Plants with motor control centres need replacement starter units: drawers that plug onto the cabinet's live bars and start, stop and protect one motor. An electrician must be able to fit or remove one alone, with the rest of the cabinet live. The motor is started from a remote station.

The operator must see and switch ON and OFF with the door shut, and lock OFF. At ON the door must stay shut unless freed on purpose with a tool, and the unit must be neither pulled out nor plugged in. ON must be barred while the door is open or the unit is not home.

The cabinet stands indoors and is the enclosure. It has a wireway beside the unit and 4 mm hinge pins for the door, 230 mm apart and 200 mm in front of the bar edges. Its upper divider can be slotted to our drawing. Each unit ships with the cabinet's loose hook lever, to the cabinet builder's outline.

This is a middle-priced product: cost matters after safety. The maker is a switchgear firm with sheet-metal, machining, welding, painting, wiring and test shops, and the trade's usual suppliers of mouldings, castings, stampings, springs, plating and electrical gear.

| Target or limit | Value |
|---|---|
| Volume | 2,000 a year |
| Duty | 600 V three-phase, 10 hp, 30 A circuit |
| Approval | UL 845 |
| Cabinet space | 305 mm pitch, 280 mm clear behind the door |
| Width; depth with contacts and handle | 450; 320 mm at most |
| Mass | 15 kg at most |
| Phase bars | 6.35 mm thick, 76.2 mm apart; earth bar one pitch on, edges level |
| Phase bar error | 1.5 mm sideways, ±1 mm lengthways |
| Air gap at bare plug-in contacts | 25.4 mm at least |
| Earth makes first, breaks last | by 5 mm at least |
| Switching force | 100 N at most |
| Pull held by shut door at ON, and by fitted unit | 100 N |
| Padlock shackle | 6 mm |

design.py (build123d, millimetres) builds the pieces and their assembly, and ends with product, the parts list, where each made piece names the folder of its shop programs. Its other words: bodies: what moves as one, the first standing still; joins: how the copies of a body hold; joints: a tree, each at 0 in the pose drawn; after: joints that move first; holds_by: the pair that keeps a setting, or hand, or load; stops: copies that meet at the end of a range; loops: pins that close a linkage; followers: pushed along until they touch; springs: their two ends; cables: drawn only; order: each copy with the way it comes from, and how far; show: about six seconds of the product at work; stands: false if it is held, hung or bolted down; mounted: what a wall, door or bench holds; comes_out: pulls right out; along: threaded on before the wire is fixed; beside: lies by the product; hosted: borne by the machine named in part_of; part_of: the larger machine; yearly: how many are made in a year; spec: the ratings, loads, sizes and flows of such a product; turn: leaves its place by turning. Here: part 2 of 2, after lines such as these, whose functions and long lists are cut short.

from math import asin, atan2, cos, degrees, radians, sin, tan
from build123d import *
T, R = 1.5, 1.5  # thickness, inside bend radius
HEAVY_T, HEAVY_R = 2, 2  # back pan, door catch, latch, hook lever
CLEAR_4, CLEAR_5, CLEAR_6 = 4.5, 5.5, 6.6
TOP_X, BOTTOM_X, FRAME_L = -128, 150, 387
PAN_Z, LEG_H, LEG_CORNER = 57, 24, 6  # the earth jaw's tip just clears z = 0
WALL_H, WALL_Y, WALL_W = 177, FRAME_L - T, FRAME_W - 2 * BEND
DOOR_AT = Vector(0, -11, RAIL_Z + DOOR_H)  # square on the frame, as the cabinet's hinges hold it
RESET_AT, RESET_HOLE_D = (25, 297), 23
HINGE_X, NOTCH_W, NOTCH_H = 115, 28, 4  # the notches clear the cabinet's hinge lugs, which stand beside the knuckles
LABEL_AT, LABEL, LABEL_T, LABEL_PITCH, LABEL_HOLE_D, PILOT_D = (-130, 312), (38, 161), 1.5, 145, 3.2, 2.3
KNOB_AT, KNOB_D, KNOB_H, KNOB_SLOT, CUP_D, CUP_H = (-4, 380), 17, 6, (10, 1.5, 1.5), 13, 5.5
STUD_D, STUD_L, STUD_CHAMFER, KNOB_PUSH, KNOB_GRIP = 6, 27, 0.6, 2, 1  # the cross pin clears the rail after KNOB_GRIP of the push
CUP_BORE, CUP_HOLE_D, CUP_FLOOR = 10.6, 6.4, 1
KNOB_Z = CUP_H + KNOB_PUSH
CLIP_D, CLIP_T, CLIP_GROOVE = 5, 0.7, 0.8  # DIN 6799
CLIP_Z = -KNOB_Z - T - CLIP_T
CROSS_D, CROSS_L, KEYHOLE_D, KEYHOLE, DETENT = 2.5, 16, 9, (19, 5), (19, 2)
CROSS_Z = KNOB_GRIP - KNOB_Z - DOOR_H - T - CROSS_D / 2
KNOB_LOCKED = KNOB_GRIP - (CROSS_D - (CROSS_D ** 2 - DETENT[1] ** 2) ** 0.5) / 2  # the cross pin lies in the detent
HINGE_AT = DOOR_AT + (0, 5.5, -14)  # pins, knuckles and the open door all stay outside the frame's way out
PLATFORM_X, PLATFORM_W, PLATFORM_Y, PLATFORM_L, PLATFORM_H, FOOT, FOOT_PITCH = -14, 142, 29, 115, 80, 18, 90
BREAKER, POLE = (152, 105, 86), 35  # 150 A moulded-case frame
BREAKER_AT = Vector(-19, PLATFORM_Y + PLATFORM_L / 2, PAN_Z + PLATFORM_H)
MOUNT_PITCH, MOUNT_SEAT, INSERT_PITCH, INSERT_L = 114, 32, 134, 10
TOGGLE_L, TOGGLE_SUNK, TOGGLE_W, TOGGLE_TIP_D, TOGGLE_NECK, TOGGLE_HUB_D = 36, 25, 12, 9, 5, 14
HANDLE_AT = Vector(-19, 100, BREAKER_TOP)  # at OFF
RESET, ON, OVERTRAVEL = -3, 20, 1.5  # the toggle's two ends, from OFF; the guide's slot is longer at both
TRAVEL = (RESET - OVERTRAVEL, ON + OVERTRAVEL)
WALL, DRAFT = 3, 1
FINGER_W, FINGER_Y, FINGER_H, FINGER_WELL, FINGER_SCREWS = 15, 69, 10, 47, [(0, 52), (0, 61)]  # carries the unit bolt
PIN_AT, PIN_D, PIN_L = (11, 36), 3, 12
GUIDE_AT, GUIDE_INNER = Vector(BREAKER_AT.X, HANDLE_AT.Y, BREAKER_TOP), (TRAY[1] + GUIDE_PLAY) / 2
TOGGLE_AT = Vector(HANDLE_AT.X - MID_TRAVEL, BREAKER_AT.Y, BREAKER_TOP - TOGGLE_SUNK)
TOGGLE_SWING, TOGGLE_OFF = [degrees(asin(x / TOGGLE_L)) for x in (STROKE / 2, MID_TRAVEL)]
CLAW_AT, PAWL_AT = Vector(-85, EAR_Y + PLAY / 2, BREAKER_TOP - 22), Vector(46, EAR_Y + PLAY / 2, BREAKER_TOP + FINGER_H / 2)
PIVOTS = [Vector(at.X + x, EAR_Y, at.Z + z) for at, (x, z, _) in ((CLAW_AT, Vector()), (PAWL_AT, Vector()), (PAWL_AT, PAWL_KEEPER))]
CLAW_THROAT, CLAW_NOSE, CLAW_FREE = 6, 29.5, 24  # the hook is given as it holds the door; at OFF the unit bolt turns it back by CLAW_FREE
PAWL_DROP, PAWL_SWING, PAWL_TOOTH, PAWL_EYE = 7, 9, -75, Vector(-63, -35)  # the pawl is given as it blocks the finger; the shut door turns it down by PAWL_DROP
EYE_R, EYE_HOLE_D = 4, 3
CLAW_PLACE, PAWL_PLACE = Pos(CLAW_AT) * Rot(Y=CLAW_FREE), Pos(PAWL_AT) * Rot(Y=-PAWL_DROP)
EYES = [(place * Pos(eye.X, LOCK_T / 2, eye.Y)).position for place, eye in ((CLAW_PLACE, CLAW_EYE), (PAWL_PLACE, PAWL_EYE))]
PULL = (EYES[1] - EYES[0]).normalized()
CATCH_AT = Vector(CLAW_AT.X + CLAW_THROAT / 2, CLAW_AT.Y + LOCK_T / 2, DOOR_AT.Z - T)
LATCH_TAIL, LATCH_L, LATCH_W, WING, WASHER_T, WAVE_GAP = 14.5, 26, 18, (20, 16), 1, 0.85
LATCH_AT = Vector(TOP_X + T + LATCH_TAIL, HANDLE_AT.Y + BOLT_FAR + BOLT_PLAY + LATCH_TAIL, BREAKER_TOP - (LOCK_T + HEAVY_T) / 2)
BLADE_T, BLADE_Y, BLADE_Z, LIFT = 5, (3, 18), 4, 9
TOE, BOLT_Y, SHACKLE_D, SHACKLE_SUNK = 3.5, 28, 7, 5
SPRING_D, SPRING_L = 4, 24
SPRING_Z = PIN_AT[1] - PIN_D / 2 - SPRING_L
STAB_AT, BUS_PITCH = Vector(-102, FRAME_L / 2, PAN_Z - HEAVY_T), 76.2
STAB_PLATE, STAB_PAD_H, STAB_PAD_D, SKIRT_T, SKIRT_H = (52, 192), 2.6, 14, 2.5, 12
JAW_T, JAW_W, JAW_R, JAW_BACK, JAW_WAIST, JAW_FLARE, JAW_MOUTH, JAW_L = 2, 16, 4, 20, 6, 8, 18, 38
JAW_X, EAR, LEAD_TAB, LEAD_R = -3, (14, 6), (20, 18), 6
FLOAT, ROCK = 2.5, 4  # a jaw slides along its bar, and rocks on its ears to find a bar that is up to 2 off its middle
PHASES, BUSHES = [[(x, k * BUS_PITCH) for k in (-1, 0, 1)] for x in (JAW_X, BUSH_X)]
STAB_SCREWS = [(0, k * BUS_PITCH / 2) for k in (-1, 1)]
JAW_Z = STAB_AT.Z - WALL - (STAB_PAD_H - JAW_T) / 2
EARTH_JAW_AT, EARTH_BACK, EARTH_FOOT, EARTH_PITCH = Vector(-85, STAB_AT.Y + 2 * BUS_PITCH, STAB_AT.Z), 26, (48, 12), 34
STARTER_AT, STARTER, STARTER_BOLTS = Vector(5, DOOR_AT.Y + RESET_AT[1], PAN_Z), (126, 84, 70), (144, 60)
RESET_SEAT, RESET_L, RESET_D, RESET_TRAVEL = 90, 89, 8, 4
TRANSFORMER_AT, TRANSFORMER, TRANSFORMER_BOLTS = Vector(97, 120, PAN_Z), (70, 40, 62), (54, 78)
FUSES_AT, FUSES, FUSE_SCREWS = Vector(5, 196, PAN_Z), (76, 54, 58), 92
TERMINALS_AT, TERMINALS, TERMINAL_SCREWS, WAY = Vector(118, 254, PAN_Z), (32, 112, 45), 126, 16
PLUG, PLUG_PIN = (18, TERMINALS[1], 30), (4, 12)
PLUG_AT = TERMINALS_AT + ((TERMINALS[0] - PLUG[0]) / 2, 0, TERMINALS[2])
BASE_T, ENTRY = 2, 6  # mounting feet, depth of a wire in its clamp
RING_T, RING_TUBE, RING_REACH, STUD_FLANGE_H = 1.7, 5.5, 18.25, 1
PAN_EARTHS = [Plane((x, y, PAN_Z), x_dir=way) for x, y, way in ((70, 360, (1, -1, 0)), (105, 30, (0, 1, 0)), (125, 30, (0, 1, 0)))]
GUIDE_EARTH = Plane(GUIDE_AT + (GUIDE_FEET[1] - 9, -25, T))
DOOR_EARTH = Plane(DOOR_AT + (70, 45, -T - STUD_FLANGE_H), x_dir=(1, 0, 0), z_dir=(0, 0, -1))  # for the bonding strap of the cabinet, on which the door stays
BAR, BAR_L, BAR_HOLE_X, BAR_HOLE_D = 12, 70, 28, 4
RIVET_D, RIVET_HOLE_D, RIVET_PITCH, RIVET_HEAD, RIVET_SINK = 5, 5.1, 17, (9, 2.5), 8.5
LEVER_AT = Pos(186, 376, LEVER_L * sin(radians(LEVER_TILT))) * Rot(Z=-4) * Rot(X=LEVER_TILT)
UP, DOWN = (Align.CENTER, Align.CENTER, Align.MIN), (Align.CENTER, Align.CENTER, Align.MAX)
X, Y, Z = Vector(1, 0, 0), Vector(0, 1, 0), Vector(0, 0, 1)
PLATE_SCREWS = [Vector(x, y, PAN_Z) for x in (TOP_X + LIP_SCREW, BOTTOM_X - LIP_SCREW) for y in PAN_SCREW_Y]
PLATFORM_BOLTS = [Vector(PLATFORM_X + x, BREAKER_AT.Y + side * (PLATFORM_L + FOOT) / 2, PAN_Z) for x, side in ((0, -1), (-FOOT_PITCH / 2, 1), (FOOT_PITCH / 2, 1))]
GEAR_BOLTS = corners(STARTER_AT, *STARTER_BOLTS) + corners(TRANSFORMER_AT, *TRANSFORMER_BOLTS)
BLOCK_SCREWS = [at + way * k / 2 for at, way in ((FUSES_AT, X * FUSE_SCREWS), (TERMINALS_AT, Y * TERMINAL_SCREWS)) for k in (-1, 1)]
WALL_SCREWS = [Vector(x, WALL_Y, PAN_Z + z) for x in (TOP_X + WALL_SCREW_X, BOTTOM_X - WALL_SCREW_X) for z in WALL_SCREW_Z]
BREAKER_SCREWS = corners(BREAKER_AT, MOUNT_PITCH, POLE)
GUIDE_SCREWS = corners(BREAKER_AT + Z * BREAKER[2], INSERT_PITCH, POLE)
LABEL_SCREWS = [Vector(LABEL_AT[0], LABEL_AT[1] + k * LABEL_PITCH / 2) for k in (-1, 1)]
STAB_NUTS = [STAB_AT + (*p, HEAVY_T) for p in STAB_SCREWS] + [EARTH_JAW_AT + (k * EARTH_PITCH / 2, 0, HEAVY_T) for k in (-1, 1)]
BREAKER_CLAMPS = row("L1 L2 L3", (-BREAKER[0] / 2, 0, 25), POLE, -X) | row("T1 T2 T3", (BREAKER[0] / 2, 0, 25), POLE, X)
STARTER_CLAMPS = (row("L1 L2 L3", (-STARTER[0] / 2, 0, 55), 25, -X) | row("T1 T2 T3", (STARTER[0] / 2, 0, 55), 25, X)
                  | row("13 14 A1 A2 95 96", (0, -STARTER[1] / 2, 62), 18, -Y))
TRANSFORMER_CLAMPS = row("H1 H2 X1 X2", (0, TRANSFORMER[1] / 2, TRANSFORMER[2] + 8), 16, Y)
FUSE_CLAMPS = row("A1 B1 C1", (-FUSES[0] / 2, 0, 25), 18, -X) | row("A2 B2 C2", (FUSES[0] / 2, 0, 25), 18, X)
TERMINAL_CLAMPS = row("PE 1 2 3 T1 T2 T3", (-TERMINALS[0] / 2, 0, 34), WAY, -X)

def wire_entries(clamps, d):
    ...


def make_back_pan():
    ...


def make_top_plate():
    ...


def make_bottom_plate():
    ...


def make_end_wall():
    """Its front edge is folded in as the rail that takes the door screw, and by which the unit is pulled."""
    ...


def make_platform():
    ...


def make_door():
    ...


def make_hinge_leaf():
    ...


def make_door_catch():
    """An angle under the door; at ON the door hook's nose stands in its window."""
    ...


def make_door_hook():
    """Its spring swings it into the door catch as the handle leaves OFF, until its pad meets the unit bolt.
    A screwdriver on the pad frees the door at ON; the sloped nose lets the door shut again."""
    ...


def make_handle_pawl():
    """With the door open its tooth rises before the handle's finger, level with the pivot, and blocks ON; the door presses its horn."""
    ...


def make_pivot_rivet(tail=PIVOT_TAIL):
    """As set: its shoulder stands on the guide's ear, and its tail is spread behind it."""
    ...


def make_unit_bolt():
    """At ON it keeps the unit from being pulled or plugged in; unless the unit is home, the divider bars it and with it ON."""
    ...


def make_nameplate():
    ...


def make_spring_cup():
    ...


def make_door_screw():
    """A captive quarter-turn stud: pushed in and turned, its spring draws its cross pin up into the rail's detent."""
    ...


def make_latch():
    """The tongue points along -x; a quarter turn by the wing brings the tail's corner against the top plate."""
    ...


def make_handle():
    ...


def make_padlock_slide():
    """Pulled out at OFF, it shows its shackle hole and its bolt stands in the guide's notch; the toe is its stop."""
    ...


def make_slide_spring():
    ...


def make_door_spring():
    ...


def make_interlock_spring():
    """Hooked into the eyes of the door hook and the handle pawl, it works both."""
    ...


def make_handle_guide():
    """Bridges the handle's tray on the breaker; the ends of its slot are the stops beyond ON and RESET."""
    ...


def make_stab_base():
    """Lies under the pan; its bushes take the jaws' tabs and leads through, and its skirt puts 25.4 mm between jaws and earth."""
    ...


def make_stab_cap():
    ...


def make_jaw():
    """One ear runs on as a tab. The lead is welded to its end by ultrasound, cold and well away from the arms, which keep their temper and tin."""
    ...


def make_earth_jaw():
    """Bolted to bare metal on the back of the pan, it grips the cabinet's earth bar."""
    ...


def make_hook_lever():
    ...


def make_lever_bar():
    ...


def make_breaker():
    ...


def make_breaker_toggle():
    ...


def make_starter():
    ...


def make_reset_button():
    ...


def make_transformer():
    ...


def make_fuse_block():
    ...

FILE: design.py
def make_terminal_block():
    wide, long, high = TERMINALS
    with BuildPart() as block:
        Box(wide, TERMINAL_SCREWS + 12, BASE_T, align=UP)
        Box(*TERMINALS, align=UP)
        with GridLocations(0, TERMINAL_SCREWS, 1, 2):
            Hole(CLEAR_4 / 2)
        for x, (d, deep) in ((ENTRY - wide / 2, (7, 6)), (PLUG_AT.X - TERMINALS_AT.X, PLUG_PIN)):  # wells over the clamp screws, sockets
            with Locations((x, 0, high)), GridLocations(0, WAY, 1, len(TERMINAL_CLAMPS)):
                Hole(d / 2, deep)
        add(wire_entries(TERMINAL_CLAMPS, 8), mode=Mode.SUBTRACT)
    return block.part

def make_terminal_plug():
    """The field half of the block. It is wired in the hand, with the wires leaving to the front, and stays in the wireway when the unit is pulled."""
    with BuildPart() as plug:
        Box(*PLUG, align=UP)
        with GridLocations(0, WAY, 1, len(TERMINAL_CLAMPS)):
            Cylinder(PLUG_PIN[0] / 2, PLUG_PIN[1], align=DOWN)
            with Locations((0, 0, PLUG[2]), Plane((-PLUG[0] / 2, 0, PLUG[2] / 2), z_dir=-X)):  # wire entries, wells over the clamp screws
                Hole(4, ENTRY)
    return plug.part


# Standard parts
def make_pan_screw(d, length, head_d, head_h):
    with BuildPart() as screw:
        Cylinder(head_d / 2, head_h, align=UP)
        fillet(screw.edges().sort_by(Axis.Z)[-1], 0.55 * head_h)
        Cylinder(d / 2, length, align=DOWN)
        with Locations((0, 0, head_h)):
            for turn in (0, 90):
                Box(d, d / 5, head_h / 2, rotation=(0, 0, turn), align=DOWN, mode=Mode.SUBTRACT)
    return screw.part


def flanged_hexagon(flats, high, flange_d, edge):
    with BuildPart() as head:
        with BuildSketch():
            RegularPolygon(flats / 2, 6, major_radius=False)
        extrude(amount=high)
        Cylinder(flange_d / 2, edge, align=UP)
        with Locations((0, 0, edge)):
            Cone(flange_d / 2, flats / 2, 0.8, align=UP)
    return head.part


def make_flange_bolt():
    with BuildPart() as bolt:
        add(flanged_hexagon(8, 5.4, 11.8, 1))
        Cylinder(5 / 2, 10, align=DOWN)
    return bolt.part


def make_flange_nut():
    with BuildPart() as nut:
        add(flanged_hexagon(8, 5, 11.8, 1))  # its teeth are left off
        Hole(5 / 2)
    return nut.part


def make_weld_stud():
    with BuildPart() as stud:
        Cylinder(6.5 / 2, STUD_FLANGE_H, align=UP)
        Cylinder(5 / 2, 10, align=UP)
    return stud.part


def make_ring(bore, *steps):
    """Washers and sleeves: steps of diameter, from z, to z."""
    with BuildPart() as ring:
        for d, z0, z1 in steps:
            with Locations((0, 0, z0)):
                Cylinder(d / 2, z1 - z0, align=UP)
        Hole(bore / 2)
    return ring.part


def make_lock_nut():
    with BuildPart() as nut:
        with BuildSketch():
            RegularPolygon(8 / 2, 6, major_radius=False)
        extrude(amount=4.7)
        Cylinder(7.5 / 2, 6.2, align=UP)
        Hole(5 / 2)
    return nut.part


def make_clip():
    with BuildPart() as clip:
        add(make_ring(CLIP_D, (11, 0, CLIP_T)))
        Box(11, 0.8 * CLIP_D, 2 * CLIP_T, align=(Align.MIN, Align.CENTER, Align.CENTER), mode=Mode.SUBTRACT)
    return clip.part


def make_spring_pin(d, length):
    with BuildPart() as pin:
        add(make_ring(0.6 * d, (d, -length, 0)))
        with Locations((0, -d / 2)):
            Box(0.12 * d, d, length, align=DOWN, mode=Mode.SUBTRACT)
    return pin.part


def make_grooved_pin(d, length):
    with BuildPart() as pin:
        with BuildSketch():
            Circle(d / 2)
            with PolarLocations(d / 2, 3):  # the ridges beside the grooves bite 0.1 into the hole and are left off
                Rectangle(d / 5, d / 5, rotation=45, mode=Mode.SUBTRACT)
        extrude(amount=-length)
    return pin.part


def make_rivet():
    """As set: its tail fills the bar's countersink."""
    grip, head, r, tail = BAR + HEAVY_T, RIVET_HEAD[0] / 2, RIVET_D / 2, RIVET_SINK / 2
    with BuildPart() as rivet:
        with BuildSketch(Plane.XZ):
            with BuildLine():
                Polyline((head, 0), (r, 0), (r, tail - r - grip), (tail, -grip), (0, -grip), (0, RIVET_HEAD[1]))
                TangentArc((0, RIVET_HEAD[1]), (head, 0), tangent=(1, 0))
            make_face()
        revolve(axis=Axis.Z)
    return rivet.part

def make_earth_ring():
    with BuildPart() as ring:
        with BuildSketch():
            Circle(9.5 / 2)
            Rectangle(RING_REACH - 7, RING_TUBE - 1, align=(Align.MIN, Align.CENTER))
            Circle(5.3 / 2, mode=Mode.SUBTRACT)
        extrude(amount=RING_T)
        with Locations(Plane((RING_REACH, 0, RING_TUBE / 2), z_dir=X)):
            Cylinder(RING_TUBE / 2, 8, align=DOWN)
            Hole(3.8 / 2, 7)
    return ring.part


CUP_AT = DOOR_AT + KNOB_AT
SCREW_AT = CUP_AT + Z * KNOB_Z
RESET_ROOT = Vector(RESET_AT[0], STARTER_AT.Y, PAN_Z + RESET_SEAT)
JAWS_AT = [Vector(STAB_AT.X + x, STAB_AT.Y + y, JAW_Z) for x, y in PHASES]
FLIP, TO_Y = Rot(X=180), Rot(X=-90)

if __name__ == "__main__":
    bolt_screw, short_screw, screw_4, long_screw = [make_pan_screw(4, length, 8, 3.1) for length in (6, 8, 10, 40)]
    latch_screw, stab_screw = [make_pan_screw(5, length, 9.5, 3.7) for length in (12, 16)]
    bolt, nut, ring, pivot = make_flange_bolt(), make_flange_nut(), make_earth_ring(), make_pivot_rivet()
    label_screw, jaw, leaf, rivet = make_pan_screw(2.9, 6.5, 5.5, 2.4), make_jaw(), make_hinge_leaf(), make_rivet()
    assembly = Compound(children=[
        Pos(0, 0, PAN_Z) * make_back_pan(),  # Back pan-1
        Pos(TOP_X, 0, PAN_Z) * make_top_plate(),  # Top plate-1
        Pos(BOTTOM_X, 0, PAN_Z) * make_bottom_plate(),  # Bottom plate-1

        Pos(0, WALL_Y, PAN_Z) * make_end_wall(),  # End wall-1
        Pos(PLATFORM_X, BREAKER_AT.Y, PAN_Z) * make_platform(),  # Platform-1
        *[Pos(p + Z * T) * screw_4 for p in PLATE_SCREWS],  # Plate screw
        *[Pos(p + Y * T) * TO_Y * screw_4 for p in WALL_SCREWS],  # Wall screw
        *[Pos(p + Z * T) * bolt for p in PLATFORM_BOLTS],  # Platform bolt
        Pos(LATCH_AT + Z * (HEAVY_T + WAVE_GAP + WASHER_T)) * latch_screw,  # Latch screw-1
        Pos(LATCH_AT + Z * (HEAVY_T + WAVE_GAP)) * make_ring(5.3, (10, 0, WASHER_T)),  # Latch washer-1
        Pos(LATCH_AT + Z * HEAVY_T) * make_ring(5.3, (10, 0, 0.5)),  # Latch wave washer-1
        Pos(LATCH_AT) * make_latch(),  # Unit latch-1
        Pos(LATCH_AT - Z * T) * FLIP * make_lock_nut(),  # Latch nut-1
        Pos(STAB_AT) * make_stab_base(),  # Stab base-1
        Pos(STAB_AT - Z * (WALL + STAB_PAD_H)) * make_stab_cap(),  # Stab cap-1
        *[Pos(p) * jaw for p in JAWS_AT],  # Jaw
        *[Pos(STAB_AT + (*p, -2 * WALL - STAB_PAD_H)) * FLIP * stab_screw for p in STAB_SCREWS],  # Stab screw
        Pos(EARTH_JAW_AT) * make_earth_jaw(),  # Earth jaw-1
        *[Pos(p - Z * (HEAVY_T + JAW_T)) * FLIP * bolt for p in STAB_NUTS[2:]],  # Earth jaw bolt
        *[Pos(p) * nut for p in STAB_NUTS],  # Stab nut
        Pos(BREAKER_AT) * make_breaker(),  # Breaker-1
        Pos(TOGGLE_AT) * Rot(Y=TOGGLE_OFF) * make_breaker_toggle(),  # Breaker toggle-1
        *[Pos(p + Z * MOUNT_SEAT) * long_screw for p in BREAKER_SCREWS],  # Breaker screw
        Pos(STARTER_AT) * make_starter(),  # Starter-1
        Pos(RESET_ROOT) * make_reset_button(),  # Reset button-1
        Pos(TRANSFORMER_AT) * make_transformer(),  # Transformer-1
        Pos(FUSES_AT) * make_fuse_block(),  # Fuse block-1
        Pos(TERMINALS_AT) * make_terminal_block(),  # Terminal block-1
        Pos(PLUG_AT) * make_terminal_plug(),  # Terminal plug-1
        *[Pos(p + Z * BASE_T) * bolt for p in GEAR_BOLTS],  # Mounting bolt
        *[Pos(p + Z * BASE_T) * screw_4 for p in BLOCK_SCREWS],  # Block screw
        *[seat.location * ring for seat in (*PAN_EARTHS, GUIDE_EARTH)],  # Earth ring terminal
        *[seat.location * Pos(Z=RING_T) * bolt for seat in (*PAN_EARTHS, GUIDE_EARTH)],  # Earth bolt
        GUIDE_EARTH.location * Pos(Z=-T) * FLIP * nut,  # Earth nut-1
        DOOR_EARTH.location * nut,  # Earth nut-2
        DOOR_EARTH.location * Pos(Z=-STUD_FLANGE_H) * make_weld_stud(),  # Earth stud-1
        Pos(HANDLE_AT) * make_handle(),  # Handle-1
        Pos(HANDLE_AT) * make_padlock_slide(),  # Padlock slide-1
        Pos(HANDLE_AT + (0, PIN_AT[0], SPRING_Z)) * make_slide_spring(),  # Slide spring-1
        Pos(HANDLE_AT + (PIN_L / 2, *PIN_AT)) * Rot(Y=90) * make_grooved_pin(PIN_D, PIN_L),  # Handle pin-1
        Pos(HANDLE_AT) * make_unit_bolt(),  # Unit bolt-1
        *[Pos(HANDLE_AT + (*p, WALL)) * bolt_screw for p in FINGER_SCREWS],  # Unit bolt screw
        Pos(GUIDE_AT) * make_handle_guide(),  # Handle guide-1
        CLAW_PLACE * make_door_hook(),  # Door hook-1
        PAWL_PLACE * make_handle_pawl(),  # Handle pawl-1
        *[Pos(p) * TO_Y * pivot for p in PIVOTS],  # Pivot rivet
        Plane(EYES[0] + PULL * EYE_R, z_dir=PULL).location * make_interlock_spring(),  # Interlock spring-1
        *[Pos(p + Z * T) * short_screw for p in GUIDE_SCREWS],  # Guide screw
        Pos(DOOR_AT) * make_door(),  # Door-1
        *[Pos(HINGE_AT + X * x) * leaf for x in (-HINGE_X, HINGE_X)],  # Hinge leaf
        Pos(CATCH_AT) * make_door_catch(),  # Door catch-1
        Pos(DOOR_AT + LABEL_AT) * make_nameplate(),  # Nameplate-1
        *[Pos(DOOR_AT + p + Z * LABEL_T) * label_screw for p in LABEL_SCREWS],  # Nameplate screw
        Pos(SCREW_AT) * make_door_screw(),  # Door screw-1
        Pos(CUP_AT) * make_spring_cup(),  # Spring cup-1
        Pos(CUP_AT + Z * CUP_FLOOR) * make_door_spring(),  # Door spring-1
        Pos(SCREW_AT + Z * CLIP_Z) * make_clip(),  # Retaining clip-1
        Pos(SCREW_AT + (CROSS_L / 2, 0, CROSS_Z)) * Rot(Y=90) * make_spring_pin(CROSS_D, CROSS_L),  # Cross pin-1
        LEVER_AT * make_hook_lever(),  # Hook lever-1
        LEVER_AT * make_lever_bar(),  # Lever bar-1
        *[LEVER_AT * Pos(k * RIVET_PITCH / 2, 0, HEAVY_T) * rivet for k in (-1, 1)],  # Rivet
    ])


def copies(name, count):
    return [f"{name}-{k + 1}" for k in range(count)]


def put(names, way=Z, travel=250):
    return {"put": [names] if isinstance(names, str) else names, "from": way, "travel": travel}


def wired(origin, clamps):
    return {name: ("frame", origin + mouth - way * ENTRY, way) for name, (mouth, way) in clamps.items()}


def crimped(seat):
    return "frame", seat.from_local_coords((RING_REACH - 5, 0, RING_TUBE / 2)), seat.x_dir


def wire(kind, start, end, *via):
    """A wire that leaves each of its two clamps straight. The points between are given for a pan at z = 50."""
    (body, a, out), (_, b, back) = start, end
    points = [a, a + out * 14, *[Vector(p) + Z * (PAN_Z - 50) for p in via], b + back * 14, b]
    ways = [out, out, *[(q - p).normalized() for p, q in zip(points[1:], points[3:-1])], -back, -back]
    return {**kind, "through": [[body if k == 0 else "frame", p, way] for k, (p, way) in enumerate(zip(points, ways))]}


def tapped(d, places, depth):
    return [{"male": False, "d": d, "pitch": {4: 0.7, 5: 0.8}[d], "from": p, "to": p + depth} for p in places]


def made(folder, material, finish, **more):
    return {"folder": folder, "material": material, "finish": finish, **more}


def unit(name, material, finish, grams, **more):
    return {"bought": name, "material": material, "finish": finish, "grams": grams, **more}


# The remote stop contact goes between terminals 1 and 2, the start contact between 2 and 3.
# Wiring: 10 AWG power, 14 AWG control, 6 mm2 earth
POWER, CONTROL, EARTH = {"d": 4.5, "finish": "black plastic"}, {"d": 3, "finish": "red plastic"}, {"d": 4.5, "finish": "green plastic"}
breaker, starter, fuses = wired(BREAKER_AT, BREAKER_CLAMPS), wired(STARTER_AT, STARTER_CLAMPS), wired(FUSES_AT, FUSE_CLAMPS)
transformer, terminals = wired(TRANSFORMER_AT, TRANSFORMER_CLAMPS), wired(TERMINALS_AT, TERMINAL_CLAMPS)
cables = [
    *[wire(POWER, (f"jaw {k + 1}", at + (LEAD_TAB[0] - JAW_T / 2, 0, LEAD_TAB[1] - ENTRY), Z), breaker[f"L{k + 1}"],
           (-108, at.Y - 12 * k, 92), (-116, (at.Y + BREAKER_AT.Y + (k - 1) * POLE) / 2, 128 - 10 * k)) for k, at in enumerate(JAWS_AT)],
    *[wire(POWER, breaker[f"T{k + 1}"], starter[f"L{k + 1}"], (92 - 8 * k, 130, 155), (50, 164 - 7 * k, 155), (-55, 164 - 7 * k, 155), (-86 - 8 * k, 230, 130)) for k in range(3)],
    *[wire(POWER, starter[name], terminals[name]) for name in ("T1", "T2", "T3")],
    wire(CONTROL, starter["L1"], fuses["B1"], (-78, 240, 90), (-66, 202, 78)),
    wire(CONTROL, starter["L2"], fuses["A1"], (-84, 262, 88), (-80, 200, 76)),
    wire(CONTROL, fuses["A2"], transformer["H1"], (66, 168, 100)),
    wire(CONTROL, fuses["B2"], transformer["H2"], (78, 182, 100)),
    wire(CONTROL, transformer["X1"], fuses["C2"], (85, 200, 100)),
    wire(CONTROL, fuses["C1"], terminals["1"], (-42, 232, 75), (-20, 235, 75), (66, 230, 78)),
    wire(CONTROL, terminals["2"], starter["13"], (78, 236, 100), (60, 230, 124), (0, 230, 124), (-34, 229, 122)),
    wire(CONTROL, terminals["3"], starter["14"], (78, 248, 86), (66, 236, 98), (40, 231, 100), (-16, 229, 102)),
    wire(CONTROL, starter["14"], starter["A1"], (-13, 229, 112)),
    wire(CONTROL, starter["A2"], starter["95"], (23, 229, 112)),
    wire(CONTROL, starter["96"], transformer["X2"], (70, 218, 118), (116, 185, 134)),
    wire(EARTH, crimped(PAN_EARTHS[0]), terminals["PE"], (94, 318, 56), (94, 250, 56), (78, 215, 62)),
    wire(EARTH, crimped(GUIDE_EARTH), crimped(PAN_EARTHS[1]), (112, 72, 190), (108, 70, 135), (105, 68, 75)),
    wire(EARTH, transformer["X2"], crimped(PAN_EARTHS[2]), (138, 152, 128), (141, 100, 110), (130, 68, 72)),
]

GREY, ZINC = "#747b80 paint", "zinc steel"
BREAKER_NAME = "three-pole motor circuit protector 600 V 30 A, 150 A frame, with over-centre toggle"
STARTER_NAME = "size 1 motor starter 600 V 27 A, 120 V coil, with overload relay and sprung extended reset"
BLOCK_NAME = "seven-way pull-apart terminal block 600 V 40 A"
BOLT = unit("hex flange bolt M5 x 10, class 8.8, zinc plated, DIN 6921", "steel, class 8.8", "brass", 4.2,
            threads=[{"male": True, "d": 5, "pitch": 0.8, "from": [0, 0, -1.6], "to": [0, 0, -10]}])
NUT = unit("serrated flange nut M5, class 8, zinc plated, DIN 6923", "steel, class 8", ZINC, 2.1, threads=tapped(5, [Vector()], Z * 5))
KNOB_TURN, DOOR_OPEN = 90, 100
TOGGLE_TIP = TOGGLE_AT + (Z * TOGGLE_L).rotate(Axis.Y, TOGGLE_OFF)

product = {
    "name": "Motor control centre starter bucket, size 1",
    "yearly": 2000,
    "pieces": {
        "Back pan": made("back_pan", "steel DC01", GREY),
        "Top plate": made("top_plate", "galvanised steel DX51D", ZINC),
        "Bottom plate": made("bottom_plate", "galvanised steel DX51D", ZINC),
        "End wall": made("end_wall", "steel DC01", GREY),
        "Platform": made("platform", "steel DC01", GREY),
        "Door": made("door", "steel DC01", "#98a197 paint"),
        "Hinge leaf": made("hinge_leaf", "steel DC01", "#98a197 paint"),
        "Door catch": made("door_catch", "mild steel S235", "#98a197 paint"),
        "Nameplate": made("nameplate", "ABS", "white plastic"),
        "Door screw": made("door_screw", "free-cutting steel 11SMnPb30", "#70757a zinc steel"),
        "Spring cup": made("spring_cup", "free-cutting steel 11SMnPb30", "#70757a zinc steel"),
        "Door spring": made("door_spring", "stainless steel 304", "stainless steel"),
        "Unit latch": made("latch", "mild steel S235", ZINC),
        "Handle": made("handle", "PC-ABS V0", "#e2dab0 plastic"),
        "Padlock slide": made("padlock_slide", "zinc", "zinc"),
        "Slide spring": made("slide_spring", "stainless steel 304", "stainless steel"),
        "Handle guide": made("handle_guide", "steel DC01", "#7d8390 paint"),
        "Interlock spring": made("interlock_spring", "stainless steel 304", "stainless steel"),
        "Door hook": made("door_hook", "mild steel S235", ZINC),
        "Handle pawl": made("handle_pawl", "mild steel S235", ZINC),
        "Pivot rivet": made("pivot_rivet", "mild steel S235", ZINC, set=True),
        "Unit bolt": made("unit_bolt", "mild steel S235", ZINC),
        "Stab base": made("stab_base", "PBT-GF30 V0", "#7a2a20 plastic"),
        "Stab cap": made("stab_cap", "PBT-GF30 V0", "#7a2a20 plastic"),
        "Jaw": made("jaw", "phosphor bronze", "tin"),
        "Earth jaw": made("earth_jaw", "phosphor bronze", "tin"),
        "Hook lever": made("hook_lever", "steel DC01", ZINC),
        "Lever bar": made("lever_bar", "mild steel S235", ZINC),
        "Breaker": unit(BREAKER_NAME, "glass-filled polyester", "#4a4b4e plastic", 2000, threads=tapped(4, [p - BREAKER_AT for p in GUIDE_SCREWS], -Z * INSERT_L)),
        "Breaker toggle": unit(BREAKER_NAME, "glass-filled polyester", "black plastic", 15),
        "Starter": unit(STARTER_NAME, "glass-filled polyester", "black plastic", 1600),
        "Reset button": unit(STARTER_NAME, "PA6", "red plastic", 6),
        "Transformer": unit("control transformer 600 V to 120 V, 75 VA", "steel", "black paint", 1500),
        "Fuse block": unit("three-pole fuse holder 600 V with two 0.5 A primary fuses and one 0.8 A secondary fuse", "PA6", "black plastic", 190),
        "Terminal block": unit(BLOCK_NAME, "PA6", "#d8d2b4 plastic", 170),
        "Terminal plug": unit(BLOCK_NAME, "PA6", "#d8d2b4 plastic", 90),
        "Earth ring terminal": unit("bare ring terminal 6 mm2, M5", "copper, tinned", "tin", 2.2),
        "Earth stud": unit("weld stud M5 x 10, ISO 13918 PT, steel 4.8, copper plated", "mild steel S235", "copper plated steel", 1.4,
                           threads=[{"male": True, "d": 5, "pitch": 0.8, "from": [0, 0, 2], "to": [0, 0, 10]}]),
        "Handle pin": unit("grooved pin 3 x 12, headless, steel, ISO 8740", "mild steel", "blackened steel", 0.6),
        "Cross pin": unit("slotted spring pin ISO 8752 2.5 x 16, heavy duty, 4.38 kN", "spring steel", "blackened steel", 0.4, flexible=True),
        **dict.fromkeys(["Platform bolt", "Mounting bolt", "Earth bolt", "Earth jaw bolt"], BOLT),
        **dict.fromkeys(["Plate screw", "Wall screw", "Block screw"], {"bought": "ISO7045 M4x10"}),
        **dict.fromkeys(["Stab nut", "Earth nut"], NUT),
        "Unit bolt screw": {"bought": "ISO7045 M4x6"},
        "Guide screw": {"bought": "ISO7045 M4x8"},
        "Stab screw": {"bought": "ISO7045 M5x16"},
        "Latch screw": {"bought": "ISO7045 M5x12"},
        "Breaker screw": {"bought": "ISO7045 M4x40"},
        "Nameplate screw": {"bought": "TAPPING 2.9x6.5", "finish": "brass"},
        "Latch nut": {"bought": "ISO7040 M5"},  # run on until the latch turns stiffly
        "Latch washer": {"bought": "ISO7089 M5"},
        "Latch wave washer": {"bought": "DIN137 M5"},

        "Retaining clip": {"bought": "DIN6799 5"},
        "Rivet": unit("solid round-head rivet 5 x 16, DIN 660", "steel", ZINC, 3.2, set=True),
    },
    "bodies": {
        "frame": ["Back pan-1"],
        "handle": ["Handle-1", "Handle pin-1", "Unit bolt-1", *copies("Unit bolt screw", 2)],
        "hook": ["Door hook-1"],
        "pawl": ["Handle pawl-1"],
        "plug": ["Terminal plug-1"],
        "padlock slide": ["Padlock slide-1"],
        "toggle": ["Breaker toggle-1"],
        "reset": ["Reset button-1"],
        "door": ["Door-1", "Door catch-1", "Nameplate-1", "Spring cup-1", *copies("Hinge leaf", 2), *copies("Nameplate screw", 2),
                 "Earth stud-1", "Earth nut-2"],
        "door screw": ["Door screw-1", "Retaining clip-1", "Cross pin-1"],
        "latch": ["Unit latch-1"],
        **{f"jaw {k}": [f"Jaw-{k}"] for k in (1, 2, 3)},
    },
    "joins": [
        *[[name, "Door-1", "weld"] for name in ("Door catch-1", *copies("Hinge leaf", 2), "Earth stud-1")],  # spot welds and a stud weld
        *[[name, "Lever bar-1", "stake"] for name in copies("Rivet", 2)],
        *[[name, "Handle guide-1", "stake"] for name in copies("Pivot rivet", 3)],
        ["Cross pin-1", "Door screw-1", "press"],
        ["Handle pin-1", "Handle-1", "press"],
    ],

    "joints": [
        {"name": "handle", "type": "slide", "on": "frame", "moves": "handle", "at": HANDLE_AT, "axis": -X, "range": TRAVEL},
        {"name": "hook", "type": "hinge", "on": "frame", "moves": "hook", "at": CLAW_AT, "axis": -Y, "range": [-CLAW_FREE, CLAW_FREE]},
        {"name": "pawl", "type": "hinge", "on": "frame", "moves": "pawl", "at": PAWL_AT, "axis": Y, "range": [0, PAWL_DROP]},
        {"name": "toggle", "type": "hinge", "on": "frame", "moves": "toggle", "at": TOGGLE_AT, "axis": -Y, "holds_by": ["Breaker toggle-1", "Breaker-1"]},
        {"name": "padlock", "type": "slide", "on": "handle", "moves": "padlock slide", "at": HANDLE_AT + (0, *PIN_AT), "axis": Z, "range": [0, LIFT]},
        {"name": "reset", "type": "slide", "on": "frame", "moves": "reset", "at": RESET_ROOT, "axis": -Z, "range": [0, RESET_TRAVEL], "holds_by": ["Reset button-1", "Starter-1"]},
        # In service this axis is upright and the door swings freely; the door screw and the interlock keep it shut
        {"name": "door", "type": "hinge", "on": "frame", "moves": "door", "at": HINGE_AT + X * HINGE_X, "axis": X, "range": [0, DOOR_OPEN], "hosted": True, "holds_by": "hand"},
        {"name": "door screw", "type": "turn-slide", "on": "door", "moves": "door screw", "at": SCREW_AT, "axis": -Z,
         "range": {"slide": [0, KNOB_PUSH], "turn": [0, 360]}, "after": {"door screw.slide": KNOB_PUSH}},
        {"name": "latch", "type": "hinge", "on": "frame", "moves": "latch", "at": LATCH_AT, "axis": -Z, "range": [0, 90], "holds_by": ["Latch wave washer-1", "Unit latch-1"]},
        {"name": "plug", "type": "slide", "on": "frame", "moves": "plug", "at": PLUG_AT, "axis": Z, "range": [0, PLUG_PIN[1]], "comes_out": True,
         "holds_by": ["Terminal plug-1", "Terminal block-1"]},
        *[{"name": f"float {k + 1}", "type": "turn-slide", "on": "frame", "moves": f"jaw {k + 1}", "at": at - Z * JAW_T / 2, "axis": X,
           "range": {"slide": [-FLOAT / 2, FLOAT / 2], "turn": [-ROCK, ROCK]}, "holds_by": "load"} for k, at in enumerate(JAWS_AT)],
    ],
    "stops": [
        *[{"joint": "handle", "at": at, "between": ["Handle-1", "Handle guide-1"]} for at in TRAVEL],
        {"joint": "plug", "at": 0, "between": ["Terminal plug-1", "Terminal block-1"]},
        *[{"joint": "padlock", "at": at, "between": ["Padlock slide-1", "Handle-1"]} for at in (0, LIFT)],
        {"joint": "reset", "at": RESET_TRAVEL, "between": ["Reset button-1", "Starter-1"]},
        {"joint": "door screw.slide", "at": 0, "between": ["Retaining clip-1", "Door-1"]},
        {"joint": "door screw.slide", "at": KNOB_PUSH, "between": ["Door screw-1", "Spring cup-1"]},
        {"joint": "door", "at": 0, "between": ["Door-1", "End wall-1"]},
        *[{"joint": "latch", "at": at, "between": ["Unit latch-1", "Top plate-1"]} for at in (0, 90)],
        *[{"joint": f"float {k}.{way}", "at": side * end, "between": [f"Jaw-{k}", stop]}
          for way, end, stop in (("slide", FLOAT / 2, "Stab cap-1"), ("turn", ROCK, "Stab base-1")) for k in (1, 2, 3) for side in (-1, 1)],
    ],
    "followers": [{"joint": "hook", "between": ["Door hook-1", "Unit bolt-1"], "toward": 1},
                  {"joint": "pawl", "between": ["Handle pawl-1", "Door-1"], "toward": 1}],
    "loops": [{"between": ["handle", "toggle"], "type": "slot", "at": TOGGLE_TIP, "axis": Y, "along": Z}],
    "springs": [{"copy": "Slide spring-1", "from": ["padlock slide", HANDLE_AT + (0, PIN_AT[0], SPRING_Z)], "to": ["handle", HANDLE_AT + (0, PIN_AT[0], SPRING_Z + SPRING_L)]},
                {"copy": "Door spring-1", "from": ["door", CUP_AT + Z * CUP_FLOOR], "to": ["door screw", SCREW_AT]},
                {"copy": "Interlock spring-1", "from": ["hook", EYES[0] + PULL * EYE_R], "to": ["pawl", EYES[1] - PULL * EYE_R]}],
    "cables": cables,  # laid in before the handle guide goes on; the guide's earth wire follows last
    "order": [
        {"put": ["Back pan-1"]},
        {"group": "stabs", "steps": [{"put": ["Stab base-1"]}, put(copies("Jaw", 3), -Z, 50), put("Stab cap-1", -Z, 70)]},
        put("Earth jaw-1", -Z, 60), put(copies("Earth jaw bolt", 2), -Z, 60),
        put("@stabs", -Z, 60), put(copies("Stab screw", 2), -Z, 60), put(copies("Stab nut", 4)),
        put("Platform-1"), put(copies("Platform bolt", 3)), put(["Breaker-1", "Breaker toggle-1"]), put(copies("Breaker screw", 4)),
        put(["Starter-1", "Reset button-1"]), put("Transformer-1"), put(copies("Mounting bolt", 8)),
        put(copies("Earth ring terminal", 3)), put(copies("Earth bolt", 3)),
        put(["Fuse block-1", "Terminal block-1"]), put(copies("Block screw", 4)), put("Terminal plug-1"),
        {"group": "slide", "steps": [{"put": ["Padlock slide-1"]}, put("Slide spring-1", X, 20)]},
        {"group": "handle", "steps": [{"put": ["Handle-1"]}, {"put": ["@slide"], "path": [Y * TOE, Z * 70]}, put("Handle pin-1", X, 20)]},
        {"group": "operator", "steps": [
            {"put": ["Handle guide-1"]}, put("Door hook-1", Y, 20), put("Pivot rivet-1", Y, 20),
            put("@handle", -Z, 100), put("Handle pawl-1", Y, 40), put(["Pivot rivet-2", "Pivot rivet-3"], Y, 20),
            put("Unit bolt-1", Y, 40), put(copies("Unit bolt screw", 2), Z, 30), put("Interlock spring-1", Y, 20),
            put("Earth ring terminal-4", Z, 20), put("Earth bolt-4", Z, 20), put("Earth nut-1", -Z, 20)]},
        put("@operator", Z, 80), put(copies("Guide screw", 4), Z, 70),
        {"group": "top plate", "steps": [
            {"put": ["Top plate-1"]}, *[put(name, Z, 30) for name in ("Unit latch-1", "Latch wave washer-1", "Latch washer-1", "Latch screw-1")],
            put("Latch nut-1", -Z, 20)]},
        put("@top plate", -X, 60), put("Bottom plate-1"), put(copies("Plate screw", len(PLATE_SCREWS))),
        put("End wall-1", Z, 60), put(copies("Wall screw", 4), Y, 20),
        {"group": "door", "steps": [
            {"put": ["Door-1"]}, put(["Door catch-1", *copies("Hinge leaf", 2), "Earth stud-1"], -Z, 30),
            put("Earth nut-2", -Z, 20), put("Nameplate-1", Z, 20), put(copies("Nameplate screw", 2), Z, 20),
            put("Spring cup-1", Z, 20), put("Door spring-1", Z, 20), put("Door screw-1", Z, 40), put("Retaining clip-1", -X, 20), put("Cross pin-1", X, 20)]},
        put("@door", Z, 80),
        {"group": "lever", "steps": [{"put": ["Lever bar-1"]}, put("Hook lever-1", Z, 20), put(copies("Rivet", 2), Z, 30)]},
        put("@lever", X, 100),
    ],
    "show": [
        {"move": {"door screw.slide": KNOB_PUSH}, "seconds": 0.2}, {"move": {"door screw.turn": KNOB_TURN}, "seconds": 0.3},
        {"move": {"door screw.slide": KNOB_LOCKED}, "seconds": 0.2},
        {"move": {"handle": ON}, "seconds": 0.7}, {"move": {"handle": 0}, "seconds": 0.7}, {"move": {"padlock": LIFT}, "seconds": 0.4},
        {"move": {"padlock": 0, "door screw.slide": KNOB_PUSH}, "seconds": 0.4}, {"move": {"door screw.turn": 0}, "seconds": 0.3},
        {"move": {"door screw.slide": 0}, "seconds": 0.2}, {"move": {"door": DOOR_OPEN}, "seconds": 1.2},
        {"move": {"latch": 90, "reset": RESET_TRAVEL, "plug": PLUG_PIN[1]}, "seconds": 0.6}, {"move": {"latch": 0, "reset": 0, "plug": 0}, "seconds": 0.5},
        {"move": {"door": 0}, "seconds": 1},
    ],
    "stands": False,
    "part_of": "motor control centre",
    "mounted": ["Top plate-1", "Bottom plate-1"],  # between the cabinet's dividers
    "beside": ["Hook lever-1", "Lever bar-1", *copies("Rivet", 2)],
    "spec": {"volts": 600, "work": [{"drive": "handle", "by": "hand", "out": "toggle", "travel": 2 * TOGGLE_SWING, "newtons": 2000}],
             "loads": [{"joint": "handle", "newtons": 100}]},
}
